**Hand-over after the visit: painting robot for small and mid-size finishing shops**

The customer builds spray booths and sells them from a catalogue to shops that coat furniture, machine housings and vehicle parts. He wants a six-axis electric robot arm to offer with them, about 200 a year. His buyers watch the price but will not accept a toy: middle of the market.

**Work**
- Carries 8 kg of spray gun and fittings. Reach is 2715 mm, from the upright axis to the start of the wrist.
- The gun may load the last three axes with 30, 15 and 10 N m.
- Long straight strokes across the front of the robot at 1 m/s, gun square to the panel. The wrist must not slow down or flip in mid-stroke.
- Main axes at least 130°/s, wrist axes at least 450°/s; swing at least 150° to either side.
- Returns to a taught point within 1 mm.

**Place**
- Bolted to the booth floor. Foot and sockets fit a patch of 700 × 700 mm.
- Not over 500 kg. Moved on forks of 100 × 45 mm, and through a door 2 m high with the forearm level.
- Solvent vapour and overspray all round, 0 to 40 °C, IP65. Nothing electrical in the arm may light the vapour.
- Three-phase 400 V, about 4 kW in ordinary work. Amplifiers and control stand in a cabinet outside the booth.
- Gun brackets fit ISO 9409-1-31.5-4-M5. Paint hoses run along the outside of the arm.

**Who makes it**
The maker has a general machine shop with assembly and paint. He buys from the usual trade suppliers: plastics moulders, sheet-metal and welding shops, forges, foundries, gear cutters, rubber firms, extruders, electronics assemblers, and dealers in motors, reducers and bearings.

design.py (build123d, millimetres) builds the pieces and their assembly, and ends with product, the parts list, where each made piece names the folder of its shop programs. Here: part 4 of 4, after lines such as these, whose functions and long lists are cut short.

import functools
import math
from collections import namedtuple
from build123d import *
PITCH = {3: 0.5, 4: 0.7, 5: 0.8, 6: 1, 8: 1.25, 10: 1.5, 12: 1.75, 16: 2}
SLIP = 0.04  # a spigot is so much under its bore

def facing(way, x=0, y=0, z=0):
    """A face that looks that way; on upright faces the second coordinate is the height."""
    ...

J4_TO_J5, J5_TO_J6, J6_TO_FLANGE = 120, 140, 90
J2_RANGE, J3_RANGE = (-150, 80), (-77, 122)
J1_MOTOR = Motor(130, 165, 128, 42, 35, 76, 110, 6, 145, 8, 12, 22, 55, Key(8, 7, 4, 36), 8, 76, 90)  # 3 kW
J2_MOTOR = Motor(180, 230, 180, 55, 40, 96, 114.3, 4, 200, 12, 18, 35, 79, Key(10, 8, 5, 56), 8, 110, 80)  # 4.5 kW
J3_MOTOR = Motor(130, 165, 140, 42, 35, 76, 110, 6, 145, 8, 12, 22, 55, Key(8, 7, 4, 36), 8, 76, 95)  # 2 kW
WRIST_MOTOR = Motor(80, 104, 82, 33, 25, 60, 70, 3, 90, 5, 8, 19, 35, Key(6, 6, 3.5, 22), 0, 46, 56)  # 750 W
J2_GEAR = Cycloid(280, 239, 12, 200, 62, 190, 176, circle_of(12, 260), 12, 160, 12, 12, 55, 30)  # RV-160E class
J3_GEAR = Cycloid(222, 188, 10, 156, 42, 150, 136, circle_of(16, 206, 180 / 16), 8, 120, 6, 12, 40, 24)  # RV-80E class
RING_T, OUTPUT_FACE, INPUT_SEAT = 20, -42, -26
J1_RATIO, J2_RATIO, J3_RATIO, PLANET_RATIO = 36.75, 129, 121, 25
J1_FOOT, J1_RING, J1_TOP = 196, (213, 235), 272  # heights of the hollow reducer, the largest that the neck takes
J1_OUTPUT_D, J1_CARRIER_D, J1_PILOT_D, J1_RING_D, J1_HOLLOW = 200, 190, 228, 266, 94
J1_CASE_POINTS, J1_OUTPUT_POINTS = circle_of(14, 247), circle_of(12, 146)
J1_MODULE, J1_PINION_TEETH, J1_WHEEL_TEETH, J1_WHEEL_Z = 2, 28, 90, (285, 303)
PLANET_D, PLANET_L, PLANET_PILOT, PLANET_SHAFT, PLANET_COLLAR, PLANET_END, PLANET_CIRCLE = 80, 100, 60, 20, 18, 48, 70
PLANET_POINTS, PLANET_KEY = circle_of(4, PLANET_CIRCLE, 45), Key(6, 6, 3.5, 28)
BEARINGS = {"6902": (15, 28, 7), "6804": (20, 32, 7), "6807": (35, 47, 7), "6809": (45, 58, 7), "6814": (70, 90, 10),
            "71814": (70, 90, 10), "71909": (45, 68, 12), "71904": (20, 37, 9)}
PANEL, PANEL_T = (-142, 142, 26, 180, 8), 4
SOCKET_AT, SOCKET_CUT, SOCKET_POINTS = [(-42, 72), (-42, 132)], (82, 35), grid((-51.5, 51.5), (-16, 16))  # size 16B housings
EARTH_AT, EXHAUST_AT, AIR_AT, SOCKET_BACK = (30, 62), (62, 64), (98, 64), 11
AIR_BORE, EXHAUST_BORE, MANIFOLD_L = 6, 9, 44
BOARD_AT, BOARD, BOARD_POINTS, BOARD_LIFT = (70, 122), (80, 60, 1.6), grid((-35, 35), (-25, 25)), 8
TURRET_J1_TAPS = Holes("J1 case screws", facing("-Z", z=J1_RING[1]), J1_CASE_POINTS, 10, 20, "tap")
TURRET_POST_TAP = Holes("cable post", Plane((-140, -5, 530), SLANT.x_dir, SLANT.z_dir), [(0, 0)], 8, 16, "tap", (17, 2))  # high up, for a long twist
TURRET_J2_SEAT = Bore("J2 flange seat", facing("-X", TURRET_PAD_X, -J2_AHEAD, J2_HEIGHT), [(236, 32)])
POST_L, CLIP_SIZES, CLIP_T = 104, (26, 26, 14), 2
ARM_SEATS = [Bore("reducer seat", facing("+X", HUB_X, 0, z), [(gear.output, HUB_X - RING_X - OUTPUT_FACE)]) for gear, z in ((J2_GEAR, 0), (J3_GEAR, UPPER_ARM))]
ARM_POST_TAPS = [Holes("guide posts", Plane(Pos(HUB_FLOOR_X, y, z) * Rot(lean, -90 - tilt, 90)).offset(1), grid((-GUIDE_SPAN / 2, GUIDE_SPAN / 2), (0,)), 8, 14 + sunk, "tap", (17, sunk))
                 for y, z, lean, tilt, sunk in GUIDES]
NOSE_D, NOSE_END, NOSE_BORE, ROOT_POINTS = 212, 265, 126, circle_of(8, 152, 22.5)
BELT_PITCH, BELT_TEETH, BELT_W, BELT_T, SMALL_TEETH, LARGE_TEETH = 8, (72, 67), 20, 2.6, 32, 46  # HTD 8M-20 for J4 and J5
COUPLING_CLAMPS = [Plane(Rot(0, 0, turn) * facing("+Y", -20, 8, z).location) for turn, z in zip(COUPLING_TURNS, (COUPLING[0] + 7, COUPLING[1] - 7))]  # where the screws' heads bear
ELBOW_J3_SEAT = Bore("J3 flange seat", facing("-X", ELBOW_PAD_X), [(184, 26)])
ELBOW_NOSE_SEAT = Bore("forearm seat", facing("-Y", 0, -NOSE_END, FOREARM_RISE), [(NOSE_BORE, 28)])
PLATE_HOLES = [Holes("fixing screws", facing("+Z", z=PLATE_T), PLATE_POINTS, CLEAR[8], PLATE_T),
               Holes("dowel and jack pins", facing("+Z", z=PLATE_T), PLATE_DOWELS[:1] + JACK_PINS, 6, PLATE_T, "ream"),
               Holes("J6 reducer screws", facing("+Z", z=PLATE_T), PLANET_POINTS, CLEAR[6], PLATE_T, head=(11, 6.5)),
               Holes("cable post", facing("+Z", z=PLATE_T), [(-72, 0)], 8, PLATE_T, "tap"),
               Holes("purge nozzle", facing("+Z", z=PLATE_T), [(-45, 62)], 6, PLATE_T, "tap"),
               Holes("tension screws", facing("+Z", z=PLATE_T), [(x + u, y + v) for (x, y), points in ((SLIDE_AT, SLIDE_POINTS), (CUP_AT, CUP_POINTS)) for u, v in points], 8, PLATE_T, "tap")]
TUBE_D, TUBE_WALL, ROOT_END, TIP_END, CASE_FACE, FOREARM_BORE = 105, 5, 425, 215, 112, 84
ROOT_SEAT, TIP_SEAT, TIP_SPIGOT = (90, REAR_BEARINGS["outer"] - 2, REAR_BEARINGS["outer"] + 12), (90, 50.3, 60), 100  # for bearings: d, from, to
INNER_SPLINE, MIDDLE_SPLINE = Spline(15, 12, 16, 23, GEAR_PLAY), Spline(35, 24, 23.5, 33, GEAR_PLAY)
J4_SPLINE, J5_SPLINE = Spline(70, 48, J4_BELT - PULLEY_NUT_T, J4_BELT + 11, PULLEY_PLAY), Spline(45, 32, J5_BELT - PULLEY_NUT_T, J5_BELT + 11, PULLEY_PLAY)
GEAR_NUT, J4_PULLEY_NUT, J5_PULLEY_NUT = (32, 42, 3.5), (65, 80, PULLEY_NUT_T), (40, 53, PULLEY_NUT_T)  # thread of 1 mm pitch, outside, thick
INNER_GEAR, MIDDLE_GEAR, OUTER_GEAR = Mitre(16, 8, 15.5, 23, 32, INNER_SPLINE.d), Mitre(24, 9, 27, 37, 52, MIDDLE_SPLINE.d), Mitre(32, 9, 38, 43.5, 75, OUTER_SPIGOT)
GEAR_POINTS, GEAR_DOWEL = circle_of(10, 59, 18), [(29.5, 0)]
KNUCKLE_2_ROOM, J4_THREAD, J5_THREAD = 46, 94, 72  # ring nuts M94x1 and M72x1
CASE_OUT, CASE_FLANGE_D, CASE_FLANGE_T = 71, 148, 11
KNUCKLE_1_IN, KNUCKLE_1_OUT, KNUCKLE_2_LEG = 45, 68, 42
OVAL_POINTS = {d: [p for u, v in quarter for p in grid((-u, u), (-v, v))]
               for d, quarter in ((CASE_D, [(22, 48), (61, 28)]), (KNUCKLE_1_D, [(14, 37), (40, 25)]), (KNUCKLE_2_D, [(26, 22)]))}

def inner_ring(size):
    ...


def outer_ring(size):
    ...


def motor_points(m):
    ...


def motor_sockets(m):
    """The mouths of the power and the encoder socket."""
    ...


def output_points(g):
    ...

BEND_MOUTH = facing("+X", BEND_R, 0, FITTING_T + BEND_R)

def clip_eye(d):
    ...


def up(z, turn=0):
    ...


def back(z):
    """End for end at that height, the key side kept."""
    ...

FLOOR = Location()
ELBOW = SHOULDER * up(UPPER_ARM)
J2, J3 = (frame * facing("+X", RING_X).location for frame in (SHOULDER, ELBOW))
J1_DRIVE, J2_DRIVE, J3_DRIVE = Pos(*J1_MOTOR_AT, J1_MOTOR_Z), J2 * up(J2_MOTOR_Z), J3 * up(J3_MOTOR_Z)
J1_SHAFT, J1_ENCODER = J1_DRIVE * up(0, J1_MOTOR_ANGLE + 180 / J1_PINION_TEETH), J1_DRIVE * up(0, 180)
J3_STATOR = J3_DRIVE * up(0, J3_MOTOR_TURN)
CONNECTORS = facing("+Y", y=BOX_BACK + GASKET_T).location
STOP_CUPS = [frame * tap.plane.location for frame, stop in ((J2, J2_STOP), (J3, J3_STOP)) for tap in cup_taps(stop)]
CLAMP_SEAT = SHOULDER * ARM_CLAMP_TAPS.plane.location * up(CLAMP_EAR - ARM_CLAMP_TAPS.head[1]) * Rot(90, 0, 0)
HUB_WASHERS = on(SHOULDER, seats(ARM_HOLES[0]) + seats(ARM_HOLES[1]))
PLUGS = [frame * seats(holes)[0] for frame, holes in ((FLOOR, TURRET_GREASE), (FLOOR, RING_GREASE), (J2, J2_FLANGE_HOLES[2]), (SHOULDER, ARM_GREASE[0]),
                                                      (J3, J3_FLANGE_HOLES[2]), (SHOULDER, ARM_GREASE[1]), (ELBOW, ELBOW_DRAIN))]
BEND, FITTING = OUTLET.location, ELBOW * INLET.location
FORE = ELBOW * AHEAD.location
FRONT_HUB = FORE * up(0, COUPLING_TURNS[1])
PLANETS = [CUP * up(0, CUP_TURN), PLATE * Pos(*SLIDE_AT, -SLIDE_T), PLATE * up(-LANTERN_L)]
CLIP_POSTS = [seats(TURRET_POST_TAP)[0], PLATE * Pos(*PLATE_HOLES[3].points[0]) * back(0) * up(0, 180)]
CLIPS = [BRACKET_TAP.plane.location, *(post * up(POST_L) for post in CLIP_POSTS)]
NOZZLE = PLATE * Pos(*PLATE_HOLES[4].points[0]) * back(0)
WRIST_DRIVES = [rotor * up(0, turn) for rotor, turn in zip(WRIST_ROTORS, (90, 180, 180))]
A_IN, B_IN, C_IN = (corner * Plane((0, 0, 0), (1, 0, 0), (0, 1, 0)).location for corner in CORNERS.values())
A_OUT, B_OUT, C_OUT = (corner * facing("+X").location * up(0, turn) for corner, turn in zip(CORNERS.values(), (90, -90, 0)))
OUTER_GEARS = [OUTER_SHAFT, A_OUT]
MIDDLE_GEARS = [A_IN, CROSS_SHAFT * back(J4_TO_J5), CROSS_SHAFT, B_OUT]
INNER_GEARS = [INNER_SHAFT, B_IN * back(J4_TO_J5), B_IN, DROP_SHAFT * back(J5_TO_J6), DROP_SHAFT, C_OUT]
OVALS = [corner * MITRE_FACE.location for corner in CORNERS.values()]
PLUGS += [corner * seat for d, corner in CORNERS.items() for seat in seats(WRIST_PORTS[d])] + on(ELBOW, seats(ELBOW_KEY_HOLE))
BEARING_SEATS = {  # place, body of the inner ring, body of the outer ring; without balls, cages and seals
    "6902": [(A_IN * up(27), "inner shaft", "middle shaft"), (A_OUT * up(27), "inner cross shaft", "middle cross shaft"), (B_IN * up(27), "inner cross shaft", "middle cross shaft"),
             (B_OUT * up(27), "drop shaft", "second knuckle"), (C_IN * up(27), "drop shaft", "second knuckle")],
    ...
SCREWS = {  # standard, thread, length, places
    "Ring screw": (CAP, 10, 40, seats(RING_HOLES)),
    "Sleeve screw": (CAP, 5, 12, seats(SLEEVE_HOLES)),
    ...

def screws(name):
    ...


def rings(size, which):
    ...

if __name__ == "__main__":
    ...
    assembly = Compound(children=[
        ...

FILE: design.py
        *rings("71814", inner_ring),  # Bearing 71814 inner ring
        *rings("71814", outer_ring),  # Bearing 71814 outer ring
        *rings("71909", inner_ring),  # Bearing 71909 inner ring
        *rings("71909", outer_ring),  # Bearing 71909 outer ring
        *rings("71904", inner_ring),  # Bearing 71904 inner ring
        *rings("71904", outer_ring),  # Bearing 71904 outer ring
        *screws("Ring screw"),  # Ring screw
        *screws("Sleeve screw"),  # Sleeve screw
        *screws("Bracket screw"),  # Bracket screw
        *screws("J1 output screw"),  # J1 output screw
        *screws("J1 stop screw"),  # J1 stop screw
        *screws("Floor screw"),  # Floor screw
        *screws("Connector plate screw"),  # Connector plate screw
        *screws("Socket screw"),  # Socket screw
        *screws("Earth screw"),  # Earth screw
        *screws("Board screw"),  # Board screw
        *screws("J1 case screw"),  # J1 case screw
        *screws("J1 motor screw"),  # J1 motor screw
        *screws("J1 pinion screw"),  # J1 pinion screw
        *screws("J2 ring screw"),  # J2 ring screw
        *screws("J2 motor screw"),  # J2 motor screw
        *screws("Input gear screw"),  # Input gear screw
        *screws("Stop screw"),  # Stop screw
        *screws("Shoulder cover screw"),  # Shoulder cover screw

        *screws("Fitting screw"),  # Fitting screw
        *screws("J2 output screw"),  # J2 output screw
        *screws("J3 output screw"),  # J3 output screw
        *screws("Guide screw"),  # Guide screw
        *screws("Clamp screw"),  # Clamp screw
        *screws("Arm cover screw"),  # Arm cover screw
        *screws("Clip screw"),  # Clip screw
        *screws("J3 ring screw"),  # J3 ring screw
        *screws("J3 motor screw"),  # J3 motor screw
        *screws("Motor plate screw"),  # Motor plate screw
        *screws("Slide screw"),  # Slide screw
        *screws("Tension screw"),  # Tension screw
        *screws("Cup screw"),  # Cup screw
        *screws("Jack screw"),  # Jack screw
        *screws("Pulley screw"),  # Pulley screw
        *screws("Coupling screw"),  # Coupling screw
        *screws("Lantern screw"),  # Lantern screw
        *screws("Wrist motor screw"),  # Wrist motor screw
        *screws("Top cover screw"),  # Top cover screw
        *screws("Rear cover screw"),  # Rear cover screw
        *screws("Motor cover screw"),  # Motor cover screw
        *screws("Forearm screw"),  # Forearm screw
        *screws("Wrist screw"),  # Wrist screw
        *screws("Gear screw"),  # Gear screw
        *screws("End screw"),  # End screw
        *screws("Spindle screw"),  # Spindle screw
        *screws("J6 housing screw"),  # J6 housing screw
        *screws("Lid screw"),  # Lid screw
    ])

    def each(*names):
        """All copies of these screws."""
        return [f"{name}-{k + 1}" for name in names for k in range(len(SCREWS[name][3]))]

    def one(*names):
        return [f"{name}-1" for name in names]

    def some(name, *numbers):
        return [f"{name}-{k}" for k in numbers]

    def point(frame, x=0, y=0, z=0):
        return [round(v, 3) for v in (frame * Pos(x, y, z)).position]

    def way(frame, sign=1):
        return [round(sign * v, 6) + 0.0 for v in frame.z_axis.direction]

    def thread(d, z0, z1, male=False, pitch=None, points=((0, 0),), frame=FLOOR):
        return [{"male": male, "d": d, "pitch": pitch or PITCH[d], "from": point(frame, *p, z0), "to": point(frame, *p, z1)} for p in points]

    def tapped(*patterns):
        return [t for h in patterns for t in thread(h.d, -h.head[1] if h.head else 0, -h.depth, points=h.points, frame=h.plane.location)]

    def bought(name, finish, grams, material="steel", **more):
        return {"bought": name, "finish": finish, "material": material, "grams": grams, **more}

    def servo(axis, m, rating, kg):
        """The speed named is the top one: the J2 and J3 motors give their rated power at 2000 rpm."""
        name = f"AC servo motor {m.frame} frame 400 V {rating}, 24 V, and multi-turn absolute encoder"
        return {f"{axis} motor stator": bought(name, "black paint", 560 * kg), f"{axis} brake": bought(name, "dark grey paint", 180 * kg),
                f"{axis} encoder": bought(name, "#b02020 plastic", 30 * kg, "aluminium"),
                f"{axis} motor rotor": bought(name, "steel", 230 * kg, threads=thread(m.end_screw, -m.shaft_l, 20 - m.shaft_l) if m.end_screw else [])}

    def cycloid(axis, g, name, kg):
        return {f"{axis} reducer case": bought(name, "steel", 420 * kg), f"{axis} input gear": bought(name, "steel", 40 * kg),
                f"{axis} reducer output": bought(name, "steel", 560 * kg, threads=thread(g.out_screw, OUTPUT_FACE, OUTPUT_FACE + 21, points=output_points(g)))}

    GREEN, BLACK = "#28a03a paint", "#2b2829 paint"
    MADE = {  # material and finish: pieces. The foundry treats the A356 castings to T6, which their steps leave out
        ("cast iron", GREEN): ["Base"],
        ("ductile iron", GREEN): ["Base ring", "Turret", "J2 motor flange"],
        ("aluminium A356", GREEN): ["Upper arm", "J3 motor flange", "Elbow housing", "Forearm root", "Forearm tip"],
        ("aluminium A356", BLACK): ["Motor cover", "Wrist case", "First knuckle", "Second knuckle"],
        ("aluminium 6061-T6", GREEN): ["Forearm tube", "Hose pad"],
        ("aluminium 6061-T6", BLACK): ["Conduit clamp", "J6 housing"],
        ("aluminium 6061-T6", "aluminium"): ["Motor plate", "Lantern", "Reducer cup"],
        ("aluminium 6063-T6", "aluminium"): ["J2 stop cup", "J3 stop cup"],
        ("aluminium 7075-T6", "aluminium"): ["Drive pulley", "J4 pulley", "J5 pulley"],
        ("aluminium 5052-H32", GREEN): ["Top cover", "Rear cover", "Arm cover"],
        ("aluminium 5052-H32", BLACK): ["Case lid", "First knuckle lid", "Second knuckle lid"],
        ("steel DC01", BLACK): ["Shoulder cover plate", "Hood cap"],
        ("mild steel S235", BLACK): ["Shoulder hood"],
        ("steel DC01", "zinc steel"): ["Floor cover"],
        ("mild steel S235", "zinc steel"): ["Connector plate", "Reducer slide", "Cable bracket"],
        ("steel DC01", "steel"): ["Inner shim", "Outer shim", "Case shim", "Bearing shim"],
        ("structural steel S355", "steel"): [f"{shaft_name} shaft {part}" for shaft_name in ("Outer", "Middle", "Inner") for part in ("rear end", "tube", "front end")],
        ("structural steel S355", "zinc steel"): ["J1 stop"],
        ("steel C45", "zinc steel"): ["Cable sleeve"],
        ("steel C45", "blackened steel"): ["Post", "J4 ring nut", "J5 ring nut", "J4 pulley nut", "J5 pulley nut", "Gear spacer", "Bearing spacer"],
        ("alloy steel 42CrMo4", "blackened steel"): ["Stop pin", "J5 spindle", "J5 locknut", "Middle cross shaft", "Inner cross shaft", "Drop shaft", "Tool flange"],  # tempered bar
        ("case-hardening steel 16MnCr5", "steel"): ["J1 pinion", "Outer mitre gear", "Middle mitre gear", "Inner mitre gear"],
        ("stainless steel 304", "stainless steel"): ["Zero mark"],
        ("stainless steel 420", "stainless steel"): ["J4 seal sleeve"],
        ("acetal (POM)", "white plastic"): ["Sleeve bush"],
        ("acetal (POM)", "black plastic"): ["Conduit guide"],
        ("rubber FKM", "black rubber"): ["Floor gasket", "Connector gasket", "Shoulder gasket", "Motor cover gasket", "Top gasket", "Rear gasket",
                                         "Case gasket", "First knuckle gasket", "Second knuckle gasket"],
        ("FR4", "green"): ["Battery board"]}
    pieces = {name: {"folder": name.lower().replace(" ", "_"), "material": material, "finish": finish} for (material, finish), names in MADE.items() for name in names}
    across = facing("+X").location
    for name, threads in {"Post": thread(8, -12, -2.5, True), "Upper arm": tapped(*ARM_POST_TAPS), "Turret": tapped(TURRET_POST_TAP), "Motor plate": tapped(PLATE_HOLES[3]),
                          "J4 ring nut": thread(J4_THREAD, 65, 69.3, True, 1), "Wrist case": thread(J4_THREAD, CASE_OUT, 66, False, 1, frame=across),
                          "J5 ring nut": thread(J5_THREAD, 62, 66.3, True, 1), "First knuckle": thread(J5_THREAD, KNUCKLE_1_OUT, 63, False, 1, frame=across)}.items():
        pieces[name]["threads"] = threads
    for name, (d, _, thick), spline, shafts in (("J4 pulley nut", J4_PULLEY_NUT, J4_SPLINE, ["Outer shaft rear end"]), ("J5 pulley nut", J5_PULLEY_NUT, J5_SPLINE, ["Middle shaft rear end"]),
                                                ("J5 locknut", GEAR_NUT, MIDDLE_SPLINE, ["Middle shaft front end", "Middle cross shaft", "J5 spindle"])):
        pieces[name]["threads"] = thread(d, 0, -thick, False, 1)
        for on_shaft in shafts:
            pieces[on_shaft]["threads"] = thread(d, spline.start, spline.start + thick, True, 1)
    pieces["Middle cross shaft"]["threads"] += thread(GEAR_NUT[0], MIDDLE_SPLINE.start, MIDDLE_GEAR.web, True, 1, frame=back(J4_TO_J5))
    J1_UNIT = "hollow cycloidal reducer 266 frame 36.75:1, 1250 N m, with main bearings for 4400 N m of tilt and centre gear"
    WRIST_UNIT = "planetary gearbox 80 frame 25:1, 110 N m, 5 arcmin, output bearings for 1900 N of belt pull"
    pieces |= {
        **servo("J1", J1_MOTOR, "3 kW 9.55 N m 3000 rpm, oil-tight at the shaft, with brake 12 N m", 10), **servo("J2", J2_MOTOR, "4.5 kW 21.5 N m 3200 rpm with brake 43 N m", 24),
        **servo("J3", J3_MOTOR, "2 kW 9.55 N m 3100 rpm with brake 14 N m", 10), **servo("Wrist", WRIST_MOTOR, "750 W 2.39 N m 3000 rpm with brake 2.5 N m", 3),
        **cycloid("J2", J2_GEAR, "cycloidal reducer RV-160E class 129:1, 1570 N m, with main bearings and input gear", 26),
        **cycloid("J3", J3_GEAR, "cycloidal reducer RV-80E class 121:1, 784 N m, with main bearings and input gear", 13),
        "J1 reducer output": bought(J1_UNIT, "steel", 13500, threads=thread(12, J1_FOOT, J1_FOOT + 25, points=J1_OUTPUT_POINTS)),
        "J1 reducer case": bought(J1_UNIT, "steel", 10500), "J1 centre gear": bought(J1_UNIT, "steel", 4900),
        "Wrist reducer case": bought(WRIST_UNIT, "aluminium", 1700, threads=thread(6, 0, -12, points=PLANET_POINTS) + thread(5, -PLANET_L, 12 - PLANET_L, points=motor_points(WRIST_MOTOR))),
        "Wrist reducer output": bought(WRIST_UNIT, "steel", 750, threads=thread(6, PLANET_END, PLANET_END - 16)), "Wrist reducer input": bought(WRIST_UNIT, "steel", 200),
        "J6 coupling": bought("backlash-free jaw coupling 55 x 54 with clamp hubs, bores 20 and 18 keyed, 60 N m, 120 N m peak", "aluminium", 260, "aluminium",
                              threads=[t for seat in COUPLING_CLAMPS for t in thread(6, -8.75, -22, frame=seat.location)]),
        "Coupling key": bought("parallel key DIN 6885 A 6x6x20", "steel", 5),
        "Snap ring": bought("circlip without lugs (snap ring) for bores SB 47, graded by thickness", "blackened steel", 4, "spring steel", flexible=True),
        "Small snap ring": bought("circlip without lugs (snap ring) for bores SB 28", "blackened steel", 1.4, "spring steel", flexible=True),
        **{name: bought(f"toothed belt HTD {teeth * BELT_PITCH}-8M-{BELT_W}, 8 mm pitch", "black rubber", 60, "rubber CR") for name, teeth in zip(("Long toothed belt", "Toothed belt"), BELT_TEETH)},
        "Conduit fitting": bought("flanged conduit fitting NW48 IP68, with seal", "black plastic", 60, "PA6"),
        "Conduit bend": bought("flanged 90 degree conduit fitting NW48 IP68, with seal", "black plastic", 100, "PA6"),
        "Power socket": bought("heavy-duty bulkhead socket 16B, 40 crimp contacts 500 V 16 A", "aluminium", 260, "aluminium"),
        "Signal socket": bought("heavy-duty bulkhead socket 16B, 40 crimp contacts 250 V 10 A, coded", "aluminium", 240, "aluminium"),
        "Purge manifold": bought("purge air inlet M14x1 with filter and 2 bar regulator", "aluminium", 110, "aluminium", threads=thread(14, 0, 12, True, 1)),
        "Purge outlet": bought("purge exhaust valve M14x1, opens at 5 kPa, with spark trap and flow and pressure switch 24 V", "aluminium", 110, "aluminium", threads=thread(14, 0, 12, True, 1)),
        "Manifold nut": bought("bulkhead nut M14x1", "nickel", 6, "brass", threads=thread(14, 0, 5, False, 1)),
        "Purge valve": bought("purge exhaust valve M6, opens at 5 kPa", "#5a6078 plastic", 14, "aluminium", threads=thread(6, 0, -9, True)),
        "Purge nozzle": bought("push-in fitting M6 for 6 mm hose, 2 mm orifice", "nickel", 12, "brass", threads=thread(6, 0, -8, True)),
        "Cable clip": bought("rubber-lined clip DIN 3016 26 mm", "zinc steel", 18), "Small cable clip": bought("rubber-lined clip DIN 3016 14 mm", "zinc steel", 11),
        "Grease plug": bought("screw plug M10 with sealing ring", "blackened steel", 8, threads=thread(10, 0, -8, True)),
        "Board spacer": bought("hexagon spacer M3x8 male-female", "brass", 2, "brass", threads=thread(3, 0, -PANEL_T, True) + thread(3, BOARD_LIFT, 2)),
        "J6 locknut": bought("slotted locknut KM4 M20x1, thread lock", "blackened steel", 19, threads=thread(20, 0, -6, False, 1)),
        "Earth nut": {"bought": "ISO4032 M6"}, "Valve nut": {"bought": "ISO4032 M6"}, "Plate dowel": {"bought": "ISO2338 6x20"}, "Jack pin": bought("hardened parallel pin ISO 8734 6x18", "steel", 4),
        "Wrist dowel": {"bought": "ISO2338 4x10"}, "Forearm dowel": {"bought": "ISO2338 6x16"},
        "Hub washer": {"bought": "ISO7089 M12"}, "Guide washer": {"bought": "ISO7089 M6"}, "Cup washer": {"bought": "ISO7089 M8"}, "Valve washer": bought("sealing washer 6 x 13 x 1.5 FKM", "black rubber", 1, "rubber FKM"),
        "End washer": bought("shaft end washer 6.6 x 20 x 3", "blackened steel", 7), "Guide sleeve": bought("compression limiter for M6, 8 x 26", "zinc steel", 4),
        "Pinion washer": bought("washer DIN 440 9 x 28 x 3", "zinc steel", 13), "Pulley washer": bought("shaft end washer 6.6 x 28 x 2", "zinc steel", 9),
        **{f"{name} O-ring": bought(f"O-ring {size} FKM", "black rubber", 3, "rubber FKM") for name, size in (("Sleeve", "62x2"), ("J2", "230x3"), ("J3", "178x3"), ("Root", "122x2"), ("Tip", "96x2"),
           ("J1 case", "223x2"), ("J2 case", "234x2"), ("J3 case", "183x2"), ("J1 face", "108x3"), ("J1 pilot", "105x2.5"), ("Hub", "80x3"))},
        **{f"{name} seal": bought(f"shaft lip seal {size} FKM", "black rubber", 15, "rubber FKM")
           for name, size in (("Sleeve", "62x80x8"), ("J2 input", "55x72x10"), ("J3 input", "40x62x8"), ("J4", "75x85x5"), ("J5", "52x62x5"), ("J6", "25x37x5"))},
        **{f"Bearing {size} {side} ring": bought(f"{'angular contact' if len(size) > 4 else 'sealed 2RS deep groove'} ball bearing {size} {d}x{outside}x{wide}", "steel", round((outside**2 - d**2) * wide / 470))
           for size, (d, outside, wide) in BEARINGS.items() for side in ("inner", "outer")},
        **{name: {"bought": f"{standard} M{d}x{length}" + ", thread lock" * (name != "Earth screw")} for name, (standard, d, length, _) in SCREWS.items()}}

    def motor(axis, k=1):
        return [f"{axis} {part}-{k}" for part in ("motor stator", "brake", "encoder")]

    def long_shaft(name):
        return one(*(f"{name} shaft {part}" for part in ("rear end", "tube", "front end")))

    def outer_set(k):
        return [f"{name}-{k}" for name in ("Outer mitre gear", "Outer shim", "Wrist dowel")] + each("Gear screw")[(k - 1) * len(GEAR_POINTS):k * len(GEAR_POINTS)]

    def middle_sets(*numbers):
        return [c for name in ("Middle mitre gear", "Gear spacer", "J5 locknut") for c in some(name, *numbers)]

    def inner_sets(*numbers):
        return [c for name in ("Inner mitre gear", "Inner shim", "End washer", "End screw") for c in some(name, *numbers)]

    lid_counts = [len(points) for points in OVAL_POINTS.values()]
    lid_ranges = [(sum(lid_counts[:k]), sum(lid_counts[:k + 1])) for k in range(len(lid_counts))]
    lid_screws = [each("Lid screw")[first:last] for first, last in lid_ranges]
    hub_washers = some("Hub washer", *range(1, len(HUB_WASHERS) + 1))
    bodies = {
        "base": one("Base"),
        "turret": one("Turret", "J1 reducer case", "J1 case O-ring", "J1 pilot O-ring", "J2 case O-ring", "Valve washer", "Sleeve seal", "Stop pin", "Zero mark", "Shoulder gasket", "Shoulder cover plate", "Shoulder hood", "Hood cap", "Purge valve", "Valve nut",
                      "J2 motor flange", "J2 O-ring", "J2 input seal", "J2 reducer case", "Conduit bend") + motor("J1") + motor("J2")
        + some("J2 stop cup", 1, 2) + some("Grease plug", 1, 3) + ["Post-5", "Cable clip-2", "Clip screw-2"] + each("Stop screw")[:2] + each("Fitting screw")[:4]
        + each("J1 case screw", "J1 motor screw", "J2 ring screw", "J2 motor screw", "Shoulder cover screw"),
        "J1 centre gear": one("J1 centre gear"),
        "J1 rotor": one("J1 motor rotor", "J1 pinion", "Pinion washer", "J1 pinion screw"),
        "J2 rotor": one("J2 motor rotor", "J2 input gear", "Input gear screw"),
        "upper arm": one("Upper arm", "J2 reducer output", "J3 reducer output", "Arm cover") + some("Post", 1, 2, 3, 4) + some("Conduit guide", 1, 2) + some("Conduit clamp", 1, 2) + some("Zero mark", 2)
        + some("Guide sleeve", 1, 2, 3, 4) + some("Guide washer", 1, 2, 3, 4)
        + some("Hub O-ring", 1, 2) + some("Grease plug", 4, 6) + hub_washers + each("J2 output screw", "J3 output screw", "Guide screw", "Clamp screw", "Arm cover screw"),
        "forearm": one("Elbow housing", "J3 reducer case", "J3 case O-ring", "J3 motor flange", "J3 O-ring", "J3 input seal", "Motor cover gasket", "Motor cover", "Top gasket", "Top cover", "Rear gasket", "Rear cover",
                       "Motor plate", "Lantern", "Reducer cup", "Reducer slide", "Long toothed belt", "Toothed belt",
                       "Forearm root", "Root O-ring", "Forearm tube", "Forearm tip", "Tip O-ring", "Wrist case", "Case shim", "Case gasket", "Case lid", "J4 ring nut", "J4 seal")
        + motor("J3") + motor("Wrist", 1) + motor("Wrist", 2) + motor("Wrist", 3) + some("Wrist reducer case", 1, 2, 3) + some("Cup washer", 1, 2, 3) + some("Plate dowel", 1, 2) + some("Forearm dowel", 1, 2)
        + some("Jack pin", 1, 2) + each("Jack screw")
        + some("Hose pad", 1, 2)
        + some("Grease plug", 5, 7, 8, 9, 14) + ["Conduit fitting-1", "Post-6", "Small cable clip-1", "Clip screw-3", "Purge nozzle-1"]
        + some("J3 stop cup", 1, 2) + each("Stop screw")[2:] + each("Fitting screw")[4:] + lid_screws[0]
        + each("J3 ring screw", "J3 motor screw", "Motor plate screw", "Slide screw", "Tension screw", "Cup screw", "Lantern screw", "Wrist motor screw", "Top cover screw", "Rear cover screw", "Motor cover screw", "Forearm screw", "Wrist screw"),
        "J3 rotor": one("J3 motor rotor", "J3 input gear") + ["Input gear screw-2"],
        **{f"J{k + 3} rotor": [f"Wrist motor rotor-{k}", f"Wrist reducer input-{k}"] for k in (1, 2, 3)},
        **{f"J{k + 3} drive pulley": [f"{name}-{k}" for name in ("Wrist reducer output", "Drive pulley", "Pulley washer", "Pulley screw")] for k in (1, 2)},
        "outer shaft": long_shaft("Outer") + one("J4 pulley", "J4 pulley nut", "Bearing spacer", "Snap ring") + outer_set(1),
        "middle shaft": long_shaft("Middle") + one("J5 pulley", "J5 pulley nut", "Bearing shim", "Small snap ring") + middle_sets(1),
        "inner shaft": long_shaft("Inner") + ["J6 coupling-1", "Coupling key-1", "Wrist reducer output-3"] + each("Coupling screw") + inner_sets(1),
        "first knuckle": one("First knuckle", "J4 seal sleeve", "First knuckle gasket", "First knuckle lid", "J5 ring nut", "J5 seal") + outer_set(2) + some("Grease plug", 10, 11) + lid_screws[1],
        "middle cross shaft": one("Middle cross shaft") + middle_sets(2, 3) + ["Gear spacer-4"],
        "inner cross shaft": one("Inner cross shaft") + inner_sets(2, 3) + ["Inner shim-7"],
        "second knuckle": one("Second knuckle", "Second knuckle gasket", "Second knuckle lid", "J5 spindle", "J6 housing", "J6 seal") + some("Grease plug", 12, 13)
        + ["Middle mitre gear-4", "J5 locknut-4", "Wrist dowel-3"] + each("Spindle screw", "J6 housing screw") + lid_screws[2],
        "drop shaft": one("Drop shaft") + inner_sets(4, 5) + ["Inner shim-8"],
        "tool flange": one("Tool flange", "J6 locknut") + inner_sets(6)}
    for size, rows in BEARING_SEATS.items():
        for k, (_, inside, outside) in enumerate(rows, 1):
            bodies[inside].append(f"Bearing {size} inner ring-{k}")
            bodies[outside].append(f"Bearing {size} outer ring-{k}")

    # Thread lock secures and seals the ring nuts, the thin nuts and the posts, and liquid gasket seals the two
    # screwed faces of the second knuckle; neither is listed
    joins = [
        *([a, b, "weld"] for name in ("Outer", "Middle", "Inner") for a, b in zip(long_shaft(name), long_shaft(name)[1:])),
        *([*one(a, b), "weld"] for a, b in (("Forearm root", "Forearm tube"), ("Forearm tip", "Forearm tube"), ("Shoulder hood", "Shoulder cover plate"), ("Hood cap", "Shoulder hood"))),
        *([*one(f"{a} seal", b), "press"] for a, b in (("Sleeve", "Turret"), ("J2 input", "J2 motor flange"), ("J3 input", "J3 motor flange"), ("J4", "J4 ring nut"), ("J5", "J5 ring nut"), ("J6", "J6 housing"))),
        ["Bearing 6814 inner ring-2", "J1 centre gear-1", "press"], ["Bearing 6814 outer ring-2", "Turret-1", "press"],
        *([*one(f"Bearing {a} ring", f"{b} end"), "press"] for a, b in (("6902 outer", "Middle shaft front"), ("6807 outer", "Outer shaft front"), ("6804 inner", "Inner shaft rear"))),
        ["J6 coupling-1", "Inner shaft rear end-1", "clamp"], ["J6 coupling-1", "Wrist reducer output-3", "clamp"],
        *([f"{a}-{k}", f"{b}-1", "press"] for a, b in (("Plate dowel", "Elbow housing"), ("Jack pin", "Motor plate"), ("Sleeve bush", "Cable sleeve")) for k in (1, 2)),
        *([f"Guide sleeve-{n}", f"Conduit guide-{k}", "press"] for k in (1, 2) for n in (2 * k - 1, 2 * k)),
        *([f"Hose pad-{k}", "Forearm tube-1", "weld"] for k in (1, 2)),
        ["J4 seal sleeve-1", "First knuckle-1", "press"], ["Forearm dowel-1", "Forearm root-1", "press"], ["Forearm dowel-2", "Forearm tip-1", "press"],
        ["Stop pin-1", "Turret-1", "press"], *([f"Zero mark-{k}", f"{name}-1", "glue"] for k, name in enumerate(("Turret", "Upper arm", "Base ring"), 1))]

    def hinge(name, parent, frame, moves=None, travel=None):
        return {"name": name, "type": "hinge", "on": parent, "moves": moves or name, "at": point(frame), "axis": way(frame), **({"range": travel} if travel else {})}

    joints = [
        hinge("J1", "base", up(J1_RING[0]), "turret", [-175, 175]),
        hinge("J2", "turret", J2 * back(0), "upper arm", list(J2_RANGE)),
        hinge("J3", "upper arm", J3 * back(0), "forearm", list(J3_RANGE)),
        # The offset wrist pitches (J4), yaws (J5) and rolls (J6) the gun, one axis after each elbow. The ring at the forearm's tip is its bolted flange.
        hinge("J4", "forearm", A_OUT * up(54), "first knuckle", [-360, 360]),
        hinge("J5", "first knuckle", B_OUT * up(49), "second knuckle", [-360, 360]),
        hinge("J6", "second knuckle", C_OUT * up(52), "tool flange", [-360, 360]),
        hinge("J1 centre gear", "turret", up(308)), hinge("J1 rotor", "turret", J1_SHAFT), hinge("J2 rotor", "turret", J2_DRIVE), hinge("J3 rotor", "forearm", J3_DRIVE),
        hinge("outer shaft", "forearm", A_IN * up(55)), hinge("middle shaft", "outer shaft", A_IN * up(44)), hinge("inner shaft", "middle shaft", A_IN * up(30)),
        hinge("middle cross shaft", "first knuckle", B_IN * up(44)), hinge("inner cross shaft", "middle cross shaft", B_IN * up(30)), hinge("drop shaft", "second knuckle", C_IN * up(30)),
        *(hinge(f"J{k + 4} drive pulley", "forearm", PLANETS[k]) for k in (0, 1)),
        *(hinge(f"J{k + 4} rotor", "forearm", PLANETS[k] * up(-PLANET_L)) for k in (0, 1, 2))]

    def geared(follows, drive, ratio, a, b, **more):
        return {"follows": follows, "drive": drive, "ratio": ratio, "between": [a, b], **more}

    # Each nested shaft is counted against the one that it runs in. In truth J5's motor also turns with J4, and J6's with both
    couples = [
        geared("J1 centre gear", "J1", -J1_RATIO, *one("J1 centre gear", "J1 reducer output"), unit=True),
        geared("J1 rotor", "J1 centre gear", -J1_WHEEL_TEETH / J1_PINION_TEETH, *one("J1 pinion", "J1 centre gear")),
        geared("J2 rotor", "J2", -J2_RATIO, *one("J2 input gear", "J2 reducer output"), unit=True),
        geared("J3 rotor", "J3", J3_RATIO, *one("J3 input gear", "J3 reducer output"), unit=True),
        geared("outer shaft", "J4", -1, *some("Outer mitre gear", 1, 2)),
        geared("middle cross shaft", "J5", -1, *some("Middle mitre gear", 3, 4)),
        geared("middle shaft", "middle cross shaft", 1, *some("Middle mitre gear", 1, 2)),
        geared("drop shaft", "J6", -1, *some("Inner mitre gear", 5, 6)),
        geared("inner cross shaft", "drop shaft", 1, *some("Inner mitre gear", 3, 4)),
        geared("inner shaft", "inner cross shaft", 1, *some("Inner mitre gear", 1, 2)),
        {"follows": "J4 drive pulley", "drive": "outer shaft", "between": ["Drive pulley-1", "J4 pulley-1"], "belt": "Long toothed belt-1"},
        {"follows": "J5 drive pulley", "drive": "middle shaft", "between": ["Drive pulley-2", "J5 pulley-1"], "belt": "Toothed belt-1"},
        *(geared(f"J{k + 3} rotor", drive, PLANET_RATIO, f"Wrist reducer input-{k}", f"Wrist reducer output-{k}", unit=True)
          for k, drive in enumerate(("J4 drive pulley", "J5 drive pulley", "inner shaft"), 1))]

    drives = [
        {"joint": "J1", "by": one("J1 motor stator", "J1 motor rotor"), "rated": 950, "peak": 2450, "speed": 150, "brake": True},
        {"joint": "J2", "by": one("J2 motor stator", "J2 motor rotor"), "rated": 1570, "peak": 3920, "speed": 145, "brake": True},
        {"joint": "J3", "by": one("J3 motor stator", "J3 motor rotor"), "rated": 784, "peak": 1960, "speed": 150, "brake": True},
        {"joint": "J4", "by": ["Wrist motor stator-1", "Wrist motor rotor-1"], "rated": 45, "peak": 80, "speed": 500, "brake": True},
        {"joint": "J5", "by": ["Wrist motor stator-2", "Wrist motor rotor-2"], "rated": 25, "peak": 50, "speed": 500, "brake": True, "with": "J4"},
        {"joint": "J6", "by": ["Wrist motor stator-3", "Wrist motor rotor-3"], "rated": 12, "peak": 25, "speed": 720, "brake": True, "with": "J5"}]  # and with J4

    def put(copies, frame, sign=1, travel=60):
        """It comes along the frame's axis, from that side."""
        return {"put": [copies] if isinstance(copies, str) else copies, "from": way(frame, sign), "travel": travel}

    def group(name, first, *steps):
        return {"group": name, "steps": [{"put": [first] if isinstance(first, str) else first}, *steps]}

    def screwed(name, first=0, last=None):
        _, _, length, places = SCREWS[name]
        return put(each(name)[first:last], places[first], 1, length + 2)

    def slid_in(name, travel):
        """Each comes in from the side of the forearm, then along it."""
        *_, places = SCREWS[name]
        return [{"put": [copy], "path": [[0, -travel, 0], [round(2 * place.position.X), 0, round(2 * (place.position - FORE.position).Z)]]} for copy, place in zip(each(name), places)]

    def plugged(*numbers):
        return [put(f"Grease plug-{k}", PLUGS[k - 1], 1, 20) for k in numbers]

    def sprung(copy):
        """An O-ring is stretched into its groove."""
        return {"put": [copy], "in_place": "opened"}

    def bearing(size, k, frame, sign, travel=60):
        return put([f"Bearing {size} {side} ring-{k}" for side in ("inner", "outer")], frame, sign, travel)

    def inner_gear(k):
        return [*(put(f"{name}-{k}", INNER_GEARS[k - 1], -1) for name in ("Inner shim", "Inner mitre gear", "End washer")), screwed("End screw", k - 1, k)]

    def middle_gear(k):
        return [put(f"{name}-{k}", MIDDLE_GEARS[k - 1], -1, 80) for name in ("Gear spacer", "Middle mitre gear", "J5 locknut")]

    def outer_gear(k):
        return [*(put(f"{name}-{k}", OUTER_GEARS[k - 1], -1) for name in ("Wrist dowel", "Outer shim", "Outer mitre gear")), screwed("Gear screw", (k - 1) * len(GEAR_POINTS), k * len(GEAR_POINTS))]

    def over_j3_motor(copy, last):
        """It comes in at the elbow's back, above the J3 motor, and goes the last of its way on the forearm's axis."""
        return {"put": [copy], "path": [[0, last, 0], [0, 0, 7], [0, 32, 0], [0, 0, 6], [0, 98, 0], [0, 0, -13], [0, 230, 0]]}

    def oval_closed(name, k):
        return [put(f"{name} gasket-1", OVALS[k]), put(f"{name} lid-1", OVALS[k]), screwed("Lid screw", *lid_ranges[k])]

    def welded(name):
        return [f"{name} shaft tube-1", put(f"{name} shaft rear end-1", FORE, -1), put(f"{name} shaft front end-1", FORE)]

    def covered(gasket, cover, screw_name):
        frame = SCREWS[screw_name][3][0]
        return [put(gasket, frame, 1, 200), put(cover, frame, 1, 200), screwed(screw_name)]

    def stop_fitted(axis, first):
        return [step for k in (0, 1) for step in (put(f"{axis} stop cup-{k + 1}", STOP_CUPS[first + k], 1, 20), put(f"Stop screw-{first + k + 1}", STOP_CUPS[first + k]))]

    def guide_fitted(k):
        foot = ARM_POST_TAPS[k - 1].plane.location
        return [put(some("Post", 2 * k - 1, 2 * k), foot), put(f"Conduit guide-{k}", foot), *(put(some(name, 2 * k - 1, 2 * k), foot) for name in ("Guide sleeve", "Guide washer")),
                screwed("Guide screw", 2 * k - 2, 2 * k)]

    def clip_shut(clip, k):
        return [put(clip, CLIPS[k], 1, 30), screwed("Clip screw", k, k + 1)]

    def planetary(k):
        return [f"Wrist reducer {part}-{k}" for part in ("case", "output", "input")]

    def wrist_motor(k):
        return [put(motor("Wrist", k) + [f"Wrist motor rotor-{k}"], FORE, -1, 40), screwed("Wrist motor screw", 4 * k - 4, 4 * k)]

    def drive_pulley(k):
        return [put(f"Drive pulley-{k}", FORE), put(f"Pulley washer-{k}", FORE), screwed("Pulley screw", k - 1, k)]

    def reducer_fitted(axis, frame, face_ring):
        return [group(f"{axis} reducer", one(f"{axis} reducer case", f"{axis} reducer output"), sprung(f"{axis} case O-ring-1"), put(face_ring, frame, -1, 10)), put(f"@{axis} reducer", frame, -1, 100)]

    def motor_group(axis, frame, k):
        return group(f"{axis} motor", motor(axis) + one(f"{axis} motor rotor"), put(f"{axis} input gear-1", frame, -1, 90), screwed("Input gear screw", k, k + 1))

    order = [
        {"put": ["Base-1"]},
        group("ring", "Base ring-1", group("sleeve", "Cable sleeve-1", sprung("Sleeve O-ring-1")), put("@sleeve", FLOOR, -1, 220), screwed("Sleeve screw"), *plugged(2),
              put("Sleeve bush-1", FLOOR, -1), put("Cable bracket-1", FLOOR, -1), screwed("Bracket screw"), put("Zero mark-3", FLOOR, 1, 30)),
        put("@ring", FLOOR, 1, 200), screwed("Ring screw"),
        group("turret", "Turret-1", bearing("6814", 2, FLOOR, -1, 130), put("J1 centre gear-1", FLOOR, -1, 130), *reducer_fitted("J1", FLOOR, "J1 face O-ring-1"),
              screwed("J1 case screw"), put("Sleeve seal-1", FLOOR, 1, 300), put("Post-5", CLIP_POSTS[0], 1, 20), put("Stop pin-1", FORE, 1, 90),
              *plugged(1), put("Zero mark-1", J2, -1, 20)),
        put("@turret", FLOOR, 1, 200), screwed("J1 output screw"), put("Sleeve bush-2", FLOOR, 1, 300), put("J1 stop-1", FORE, -1, 100), screwed("J1 stop screw"),
        group("J1 motor", motor("J1") + one("J1 motor rotor"), put("J1 pinion-1", FLOOR, -1), put("Pinion washer-1", FLOOR, -1), screwed("J1 pinion screw")),
        put("J1 pilot O-ring-1", FLOOR, 1, 430), put("@J1 motor", FLOOR, 1, 430), screwed("J1 motor screw"),
        group("J2 flange", "J2 motor flange-1", put("J2 input seal-1", J2), sprung("J2 O-ring-1"), *plugged(3), *stop_fitted("J2", 0)),
        put("@J2 flange", J2, -1, 80), *reducer_fitted("J2", J2, "Hub O-ring-1"), screwed("J2 ring screw"),
        motor_group("J2", J2, 0), put("@J2 motor", J2, 1, 420), screwed("J2 motor screw"),
        put("Conduit bend-1", BEND), screwed("Fitting screw", 0, 4),
        put("Upper arm-1", J2, -1), put(hub_washers[:J2_GEAR.out_count], J2, -1, 20), screwed("J2 output screw"), put("Zero mark-2", FORE, 1, 20),
        group("elbow", "Elbow housing-1", put(some("Plate dowel", 1, 2), FORE, -1, 30),
              group("J3 drive", "J3 motor flange-1", put("J3 input seal-1", J3), sprung("J3 O-ring-1"), *plugged(5),
                    motor_group("J3", J3, 1), put("@J3 motor", J3, 1, 120), screwed("J3 motor screw")),
              put("@J3 drive", J3, -1, 280), *reducer_fitted("J3", J3, "Hub O-ring-2"), screwed("J3 ring screw"), *stop_fitted("J3", 2),
              put("Conduit fitting-1", FITTING), screwed("Fitting screw", 4), *plugged(7)),
        put("@elbow", J3), put(hub_washers[J2_GEAR.out_count:], J3, -1, 20), screwed("J3 output screw"), *plugged(4, 6),
        *guide_fitted(1), *guide_fitted(2), put("Conduit clamp-1", J2, 1, 110),
        group("forearm", "Forearm tube-1", put(some("Hose pad", 1, 2), FLOOR, 1), put("Forearm root-1", FORE, -1), put("Forearm tip-1", FORE), sprung("Root O-ring-1"), sprung("Tip O-ring-1"),
              put("Forearm dowel-1", FORE, -1, 20), put("Forearm dowel-2", FORE, 1, 20),
              group("outer shaft", *welded("Outer"), bearing("6814", 1, FORE, 1), put("Bearing spacer-1", FORE), bearing("6807", 1, FORE, 1), put("Snap ring-1", FORE, 1, 20), *outer_gear(1)),
              put("@outer shaft", FORE, 1, 1420), bearing("6814", 3, FORE, -1), put("J4 pulley-1", FORE, -1), put("J4 pulley nut-1", FORE, -1, 20),
              group("middle shaft", *welded("Middle"), bearing("6902", 1, FORE, 1), put("Bearing shim-1", FORE, 1, 20), put("Small snap ring-1", FORE, 1, 20), bearing("6809", 1, FORE, -1)),
              put("@middle shaft", FORE, -1, 1440), *middle_gear(1),
              group("inner shaft", *welded("Inner"), bearing("6804", 1, FORE, -1), put("Coupling key-1", FRONT_HUB * across, 1, 20)),
              put("@inner shaft", FORE, -1, 1480), *inner_gear(1)),
        put("@forearm", FORE, 1, 230), *slid_in("Forearm screw", 100),
        over_j3_motor("Long toothed belt-1", 60), over_j3_motor("J5 pulley-1", 40), put("J5 pulley nut-1", FORE, -1, 360), over_j3_motor("Toothed belt-1", 40),
        # With slide or cup set inward, a hand in the top window holds each belt open for its drive pulley. The jack screw then
        # draws it to 800 N a strand for J4 and 500 N for J5, by a gauge in that window, and the slots' screws are locked.
        group("wrist drive", "Motor plate-1", put(some("Jack pin", 1, 2), FORE, -1, 20), put("Post-6", CLIP_POSTS[1], 1, 20), put("Purge nozzle-1", NOZZLE, 1, 20), put("Lantern-1", FORE, -1),
              group("J6 gearbox", planetary(3), put("J6 coupling-1", FORE), screwed("Coupling screw", 0, 1)), put("@J6 gearbox", FORE, -1, 80), screwed("Lantern screw"),
              group("J5 gearbox", planetary(2), put("Reducer slide-1", FORE), screwed("Slide screw", 4)), put("@J5 gearbox", FORE, -1, 80), screwed("Tension screw"),
              *wrist_motor(2), *wrist_motor(3), *drive_pulley(2)),
        put("@wrist drive", FORE, -1, 420), screwed("Motor plate screw"), {"put": ["Coupling screw-2"], "path": [way(FORE * COUPLING_CLAMPS[1].location, 60), [0, 10, 0], [0, 0, 100]]}, screwed("Jack screw", 1),
        group("J4 drive", planetary(1), put("Reducer cup-1", FORE), screwed("Slide screw", 0, 4), *wrist_motor(1), *drive_pulley(1)),
        put("@J4 drive", FORE, -1, 420), put(some("Cup washer", 1, 2, 3), FORE, -1, 20), screwed("Cup screw"), screwed("Jack screw", 0, 1),
        group("case", "Wrist case-1", put("Case shim-1", FORE, -1, 70)), put("@case", FORE, 1, 120), *slid_in("Wrist screw", 24),

        group("first knuckle", "First knuckle-1", put("J4 seal sleeve-1", A_OUT, -1),
              group("J4 nut", "J4 ring nut-1", put("J4 seal-1", A_OUT)), put("@J4 nut", A_OUT, -1), bearing("71814", 2, A_OUT, -1), bearing("71814", 1, A_OUT, -1),
              bearing("6807", 3, A_OUT, 1, 100), *outer_gear(2),
              group("cross shafts", "Middle cross shaft-1", bearing("6807", 2, A_OUT, -1), bearing("6902", 2, A_OUT, -1), put("Inner cross shaft-1", A_OUT, 1, 100),
                    put("Inner shim-7", A_OUT), bearing("6902", 3, A_OUT, 1), put("Gear spacer-4", A_OUT)),
              put("@cross shafts", A_OUT, -1, 100), *middle_gear(2), *middle_gear(3), *inner_gear(2), *inner_gear(3)),
        put("@first knuckle", A_OUT, 1, 80),
        group("second knuckle", "Second knuckle-1", put("Wrist dowel-3", C_IN, 1, 20),
              group("spindle", "J5 spindle-1", bearing("6902", 4, C_IN, 1), put("Drop shaft-1", C_IN, -1, 120), put("Inner shim-8", C_IN, -1), bearing("6902", 5, C_IN, -1), *inner_gear(5)),
              put("@spindle", C_IN), screwed("Spindle screw"), group("J5 nut", "J5 ring nut-1", put("J5 seal-1", B_OUT)), put("@J5 nut", C_IN, 1, 70),
              bearing("71909", 2, C_IN, 1), bearing("71909", 1, C_IN, 1), put("Middle mitre gear-4", C_IN), put("J5 locknut-4", C_IN), *inner_gear(4)),
        put("@second knuckle", B_OUT, 1, 80),
        group("J6 cartridge", "J6 housing-1", bearing("71904", 2, C_OUT, 1), put("J6 seal-1", C_OUT), bearing("71904", 1, C_OUT, -1), put("Tool flange-1", C_OUT, 1, 80), put("J6 locknut-1", C_OUT, -1), *inner_gear(6)),
        put("@J6 cartridge", C_OUT), screwed("J6 housing screw"),
        *oval_closed("Case", 0), *oval_closed("First knuckle", 1), *oval_closed("Second knuckle", 2), *plugged(8, 9, 10, 11, 12, 13, 14),
        # The harness is laid now. Its clips are shut round it through the connector plate's window, the turret's slant and the elbow's back, and its clamp through the arm's hatch.
        *clip_shut("Cable clip-1", 0), *clip_shut("Cable clip-2", 1), *clip_shut("Small cable clip-1", 2),
        put("Conduit clamp-2", J2, 1, 110), put(each("Clamp screw"), J2, 1, 110), put("Arm cover-1", J2), screwed("Arm cover screw"),
        group("connectors", "Connector plate-1", put(one("Power socket", "Signal socket"), CONNECTORS), screwed("Socket screw"), put(one("Purge manifold", "Purge outlet"), CONNECTORS, -1), put(some("Manifold nut", 1, 2), CONNECTORS),
              screwed("Earth screw"), put("Earth nut-1", CONNECTORS), put(some("Board spacer", 1, 2, 3, 4), CONNECTORS, -1), put("Battery board-1", CONNECTORS, -1), screwed("Board screw")),
        *covered("Connector gasket-1", "@connectors", "Connector plate screw"), *covered("Floor gasket-1", "Floor cover-1", "Floor screw"),
        *covered("Motor cover gasket-1", "Motor cover-1", "Motor cover screw"), *covered("Rear gasket-1", "Rear cover-1", "Rear cover screw"), *covered("Top gasket-1", "Top cover-1", "Top cover screw"),
        group("shoulder cover", "Shoulder cover plate-1", put("Shoulder hood-1", J2), put("Hood cap-1", J2), put("Valve washer-1", FLOOR, 1, 20), put("Purge valve-1", FLOOR, 1, 20),
              {"put": ["Valve nut-1"], "path": [[0, 0, -30], [-260, 0, 0]]}),
        put("Shoulder gasket-1", J2, 1, 320), put("@shoulder cover", J2, 1, 320), screwed("Shoulder cover screw")]

    # The controller stands in a cabinet of its own. Its rails come in at the two sockets of the base:
    #   motors, 400 V three-phase, one drive each: J1 6.5 A, J2 9.5 A, J3 4.5 A, J4 to J6 1.7 A (three times as much for a second); power socket, six pins a motor
    #   brakes, 24 V from each drive's brake output, 0.4 to 1.1 A, in the motors' plugs; without it they close
    #   encoders, 5 V 0.6 A, and six RS-485 pairs: signal socket, battery board, one screened cable each; the board's 3.6 V cell keeps the turn counts
    #   each screen's drain ends on the board, whose plated screw holes earth it to the connector plate
    #   purge flow and pressure switch, 24 V 20 mA: signal socket, to the cabinet, which without flow cuts the supply of motors, brakes and encoders; the emergency stops take the torque off all drives
    # Fuses and the motors' overload trips are in the cabinet. The base has its earth stud, and the motors' earth cores bond turret and elbow.
    MOTORS = [  # stator, encoder, their places, plug, the ways out of angled plugs, mm2, motor and brake amps
        ("J1 motor stator-1", "J1 encoder-1", J1_DRIVE, J1_ENCODER, "M23 6", [0, -1, 0], [0, 0, 1], 1.5, 6.5, 0.8),
        ("J2 motor stator-1", "J2 encoder-1", J2_DRIVE, J2_DRIVE, "M23 6", [-1, 0, 0], [0, 0, -1], 2.5, 9.5, 1.1),
        ("J3 motor stator-1", "J3 encoder-1", J3_STATOR, J3_DRIVE, "M23 6", [-1, 0, 0], None, 1, 4.5, 0.8),
        ("Wrist motor stator-1", "Wrist encoder-1", WRIST_DRIVES[0], WRIST_DRIVES[0], "M17 7", [-1, 0, 0], [-1, 0, 0], 0.5, 1.7, 0.4),
        ("Wrist motor stator-2", "Wrist encoder-2", WRIST_DRIVES[1], WRIST_DRIVES[1], "M17 7", None, None, 0.5, 1.7, 0.4),
        ("Wrist motor stator-3", "Wrist encoder-3", WRIST_DRIVES[2], WRIST_DRIVES[2], "M17 7", [0, -1, 0], [0, 0, 1], 0.5, 1.7, 0.4)]

    def plug(copy, kind, mouth, leaves=None, **more):
        return {"on": copy, "by": kind, "at": point(mouth), "out": way(mouth), **({"exit": leaves} if leaves else {}), **more}

    def gripped(copy, frame):
        return {"by": copy, "at": point(frame), "along": way(frame)}

    def clipped(copy, k):
        return gripped(copy, CLIPS[k] * clip_eye(CLIP_SIZES[k]).location) | {"after": copy}

    def sleeved(*via):
        return {"via": list(via), "cover": "orange sleeve"}

    POWER_IN, SIGNAL_IN = (CONNECTORS * Pos(*p) * back(PANEL_T - SOCKET_BACK) for p in SOCKET_AT)
    ends = {"power": plug("Connector plate-1", "heavy-duty 40", POWER_IN, drawn="Power socket-1", amps=16),
            "earth": {"on": "Earth screw-1", "by": "ring M6", "at": point(CONNECTORS, *EARTH_AT), "out": [0, 0, 1], "row": [0, -1, 0]},
            "air": plug("Purge manifold-1", "fitting", CONNECTORS * Pos(*AIR_AT) * back(-MANIFOLD_L)),
            "nozzle": plug("Purge nozzle-1", "fitting", NOZZLE * up(18)),
            "arm encoders": {"board": "Battery board-1", "ref": "J1"}, "wrist encoders": {"board": "Battery board-1", "ref": "J2"}}
    wires, cables = [["PE", "power.37", "earth.1", "2.5 mm2 flex green-yellow"]], [{"kind": "PU hose 6x4", "d": 6, "from": "air", "to": "nozzle"}]
    for k, (stator, encoder, drive, cap, kind, power_exit, encoder_exit, mm2, amps, brake_amps) in enumerate(MOTORS):
        axis = f"J{k + 1}"
        power, signal = motor_sockets((J1_MOTOR, J2_MOTOR, J3_MOTOR, WRIST_MOTOR)[min(k, 3)])
        ends[f"{axis} motor"] = plug(stator, kind, drive * power.location, power_exit, keyed=f"coding {k + 1}")
        ends[f"{axis} encoder"] = plug(encoder, "M12 8", cap * signal.location, encoder_exit, keyed=f"marker sleeve {axis}")
        leads = [("U", mm2, "brown", amps), ("V", mm2, "black", amps), ("PE", mm2, "green-yellow", 0), ("BR+", 0.5, "red", brake_amps), ("BR-", 0.5, "blue", brake_amps), ("W", mm2, "grey", amps)]
        wires += [[f"{net}{k + 1}", f"power.{6 * k + pin}", f"{axis} motor.{pin}", f"{size} mm2 flex 600 V {colour}", load] for pin, (net, size, colour, load) in enumerate(leads, 1)]
        cores = [("+5V", "red", 0.1), ("GND", "black", 0.1), (f"SD{k + 1}_P", "blue", 0.02), (f"SD{k + 1}_N", "white", 0.02), ("VBAT", "brown", 0.001), ("GND", "grey", 0.001), ("SCREEN", "clear", 0)]
        cables.append({"kind": "7x0.14 screened robot cable, three twisted pairs and drain", "d": 5, "from": "arm encoders" if k < 3 else "wrist encoders", "to": f"{axis} encoder",
                       "cores": [[net, str(len(cores) * (k % 3) + pin), str(pin), colour, load] for pin, (net, colour, load) in enumerate(cores, 1)]})
    harnesses = [
        {"name": "Arm", "after": "Grease plug-14", "ends": ends, "wires": wires, "cables": cables,
         "holds": {"fan": {"at": [0, 170, 62], "along": [0, -1, 0]},
                   "base": clipped("Cable clip-1", 0), "turret": clipped("Cable clip-2", 1), "elbow": clipped("Small cable clip-1", 2),
                   "outlet": gripped("Conduit bend-1", BEND * BEND_MOUTH.location * up(20)), "inlet": gripped("Conduit fitting-1", FITTING * up(20)),
                   "arm": gripped("Conduit clamp-1", CLAMP_SEAT)},
         "runs": [sleeved("power", 140, "fan"), ["earth", 165, "fan"], ["air", 140, "fan"], ["arm encoders", 160, "fan"], ["wrist encoders", 175, "fan"],
                  # a service loop lets the connector plate come 200 mm off
                  {"via": ["fan", 405, [-20, 115, 60], [-85, 60, 55], [-90, -20, 48], [-50, -65, 35], [-10, -40, 26], "base"], "cover": "ties"},
                  # J1 twists this run; its wires lie loose, so that each takes its own way
                  ["base", 545, [0, 0, 170], [0, 0, 260], [0, 0, 355], [-4, 2, 460], [-30, 10, 540], "turret"],
                  {"via": ["turret", 475, [-100, 25, 628], [-105, 90, 610], [-70, 160, 570], [-25, 178, 510], [-6, 190, 464], [0, 226, 452], [-9, 254, 447], "outlet"], "cover": "ties"},
                  sleeved("turret", 385, [-105, 30, 620], [-85, 65, 600], [-45, 58, 560], [5, 58, 525], [50, 30, 480], "J1 motor"), ["turret", 220, [-108, 25, 628], [-106, 85, 630], "J1 encoder"],
                  sleeved("turret", 220, [-110, -20, 625], [-130, -50, 595], "J2 motor"),
                  # this run hangs clear of the cut edge at the hood's mouth, and is sleeved in case it swings
                  {"via": ["turret", 410, [-110, -15, 625], [-125, -55, 590], [-105, -58, 525], [-50, -58, 505], [90, -70, 505], "J2 encoder"], "cover": "sleeve"},
                  # the conduit also carries the purge air back, so a leak in it trips the purge switch
                  {"via": ["outlet", 1215, [-111, 259, 364], [-224, 209, 289], [-327, 111, 265], [-394, -7, 313], [-414, -102, 419], [-400, -155, 554], [-377, -171, 696], [-355, -167, 865], "arm"], "cover": "conduit 40"},
                  {"via": ["arm", 1080, [-332, -169, 1154], [-334, -177, 1347], [-391, -179, 1486], [-452, -175, 1575], [-473, -155, 1676], [-404, -126, 1748], [-298, -114, 1749], "inlet"], "cover": "conduit 40"},
                  ["inlet", 220, "nozzle"], sleeved("inlet", 215, "J5 motor"), ["inlet", 270, "J5 encoder"], sleeved("inlet", 205, "J6 motor"), ["inlet", 280, "J6 encoder"],
                  {"via": ["inlet", 170, "elbow"], "cover": "ties"},
                  sleeved("elbow", 190, point(ELBOW, -130, 60, 65), "J3 motor"), ["elbow", 270, point(ELBOW, -65, 75, 65), point(ELBOW, 10, 125, 30), "J3 encoder"],
                  sleeved("elbow", 265, point(ELBOW, -50, 70, 62), "J4 motor"), ["elbow", 300, point(ELBOW, -65, 80, 68), point(ELBOW, 0, 145, 45), "J4 encoder"]]},
        {"name": "Signals", "after": "Battery board-1",
         "ends": {"signal": plug("Connector plate-1", "heavy-duty 40", SIGNAL_IN, drawn="Signal socket-1", amps=10), "board": {"board": "Battery board-1", "ref": "J3"},
                  "switch": plug("Purge outlet-1", "lead", CONNECTORS * Pos(EXHAUST_AT[0] - 9, EXHAUST_AT[1] + 7) * back(-MANIFOLD_L))},
         "runs": [{"via": ["signal", 145, "board"], "cover": "twisted"}, ["signal", 190, "switch"]],
         "wires": [*([net, f"signal.{pin}", f"board.{pin}", f"AWG24 {colour}", load] for pin, (net, colour, load) in enumerate(
             [("+5V_IN", "red", 0.6), ("GND", "black", 0.6), *((f"SD{k}_{side}", colour, 0.02) for k in range(1, 7) for side, colour in (("P", "blue"), ("N", "white"))),
              ("BAT_SENSE", "brown", 0.001), ("GND", "grey", 0.001)], 1)),
                   ["+24V", "signal.21", "switch.1", "AWG24 orange", 0.02], ["PURGE_OK", "signal.22", "switch.2", "AWG24 violet", 0.02]]}]

    def held_to(*fits):
        return {"features": [{"at": point(face.location, z=-depth), "d": d, "size": size} for face, depth, d, size in fits]}

    tolerances = {  # the seats that centre the reducers and the forearm
        "Base ring": held_to((facing("+Z", z=J1_FOOT), -1.5, J1_OUTPUT_D, "H8")),
        "Turret": held_to((TURRET_J1_TAPS.plane, 10, J1_PILOT_D, "H8"), (TURRET_J2_SEAT.plane, 16, TURRET_J2_SEAT.steps[0][0], "H8")),
        "J2 motor flange": held_to((facing("-Z"), 6, J2_GEAR.pilot, "H7")), "J3 motor flange": held_to((facing("-Z"), 6, J3_GEAR.pilot, "H7")),
        "Upper arm": held_to(*((seat.plane, 4, seat.steps[0][0], "H8") for seat in ARM_SEATS)),
        "Elbow housing": held_to(*((seat.plane, 12, seat.steps[0][0], "H8") for seat in (ELBOW_J3_SEAT, ELBOW_NOSE_SEAT))),
        "Forearm root": held_to((facing("-Z"), NOSE_END - 3, NOSE_BORE - SLIP, "h7")), "Forearm tip": held_to((facing("-Z"), CASE_FACE - 5, TIP_SPIGOT - SLIP, "h7"))}

    product = {
        "name": "Six-axis industrial painting robot arm with offset wrist",
        "yearly": 200,
        "pieces": pieces, "bodies": bodies, "joins": joins, "joints": joints, "couples": couples, "drives": drives, "order": order, "harnesses": harnesses, "tolerances": tolerances,
        "tools": [{"on": "Tool flange-1", "at": point(C_OUT, z=J6_TO_FLANGE), "payload_kg": 8}],
        "show": [
            {"move": {"J1": -35, "J2": -15, "J3": 20, "J4": 5, "J5": -35}, "seconds": 1},
            {"move": {"J1": 35, "J5": 35}, "seconds": 1.3},
            {"move": {"J2": -30, "J3": -5, "J4": -35, "J6": 180}, "seconds": 0.8},
            {"move": {"J1": -35, "J5": -35}, "seconds": 1.3},
            {"move": {"J1": -60, "J2": 10, "J3": 15, "J4": -80, "J5": -90, "J6": -180}, "seconds": 1.2},
            {"move": {"J1": 0, "J2": 0, "J3": 0, "J4": 0, "J5": 0, "J6": 0}, "seconds": 1.2}],
        "stands": False, "mounted": ["Base-1"],
        "spec": {"grams": 450000, "volts": 400, "watts": 4000, "ip": 65, "celsius": [0, 40],
                 "loads": [{"joint": axis, "newton_metres": torque} for axis, torque in (("J4", 30), ("J5", 15), ("J6", 10))],
                 # The purge: at 2 bar the nozzle in the elbow passes 80 l/min. The air comes back through the conduit into the turret, where the small
                 # valve bleeds the hood, and goes down the sleeve and across the base to the outlet, whose switch proves the flow through all three rooms.
                 "flows": [{"of": "air", "bar": 2, "in": point(CONNECTORS, *AIR_AT, 24), "out": point(NOZZLE, z=-10), "bore": 2},
                           {"of": "air", "bar": 0.05, "in": point(BEND), "out": point(CONNECTORS, *EXHAUST_AT, 24), "bore": EXHAUST_BORE}]}}
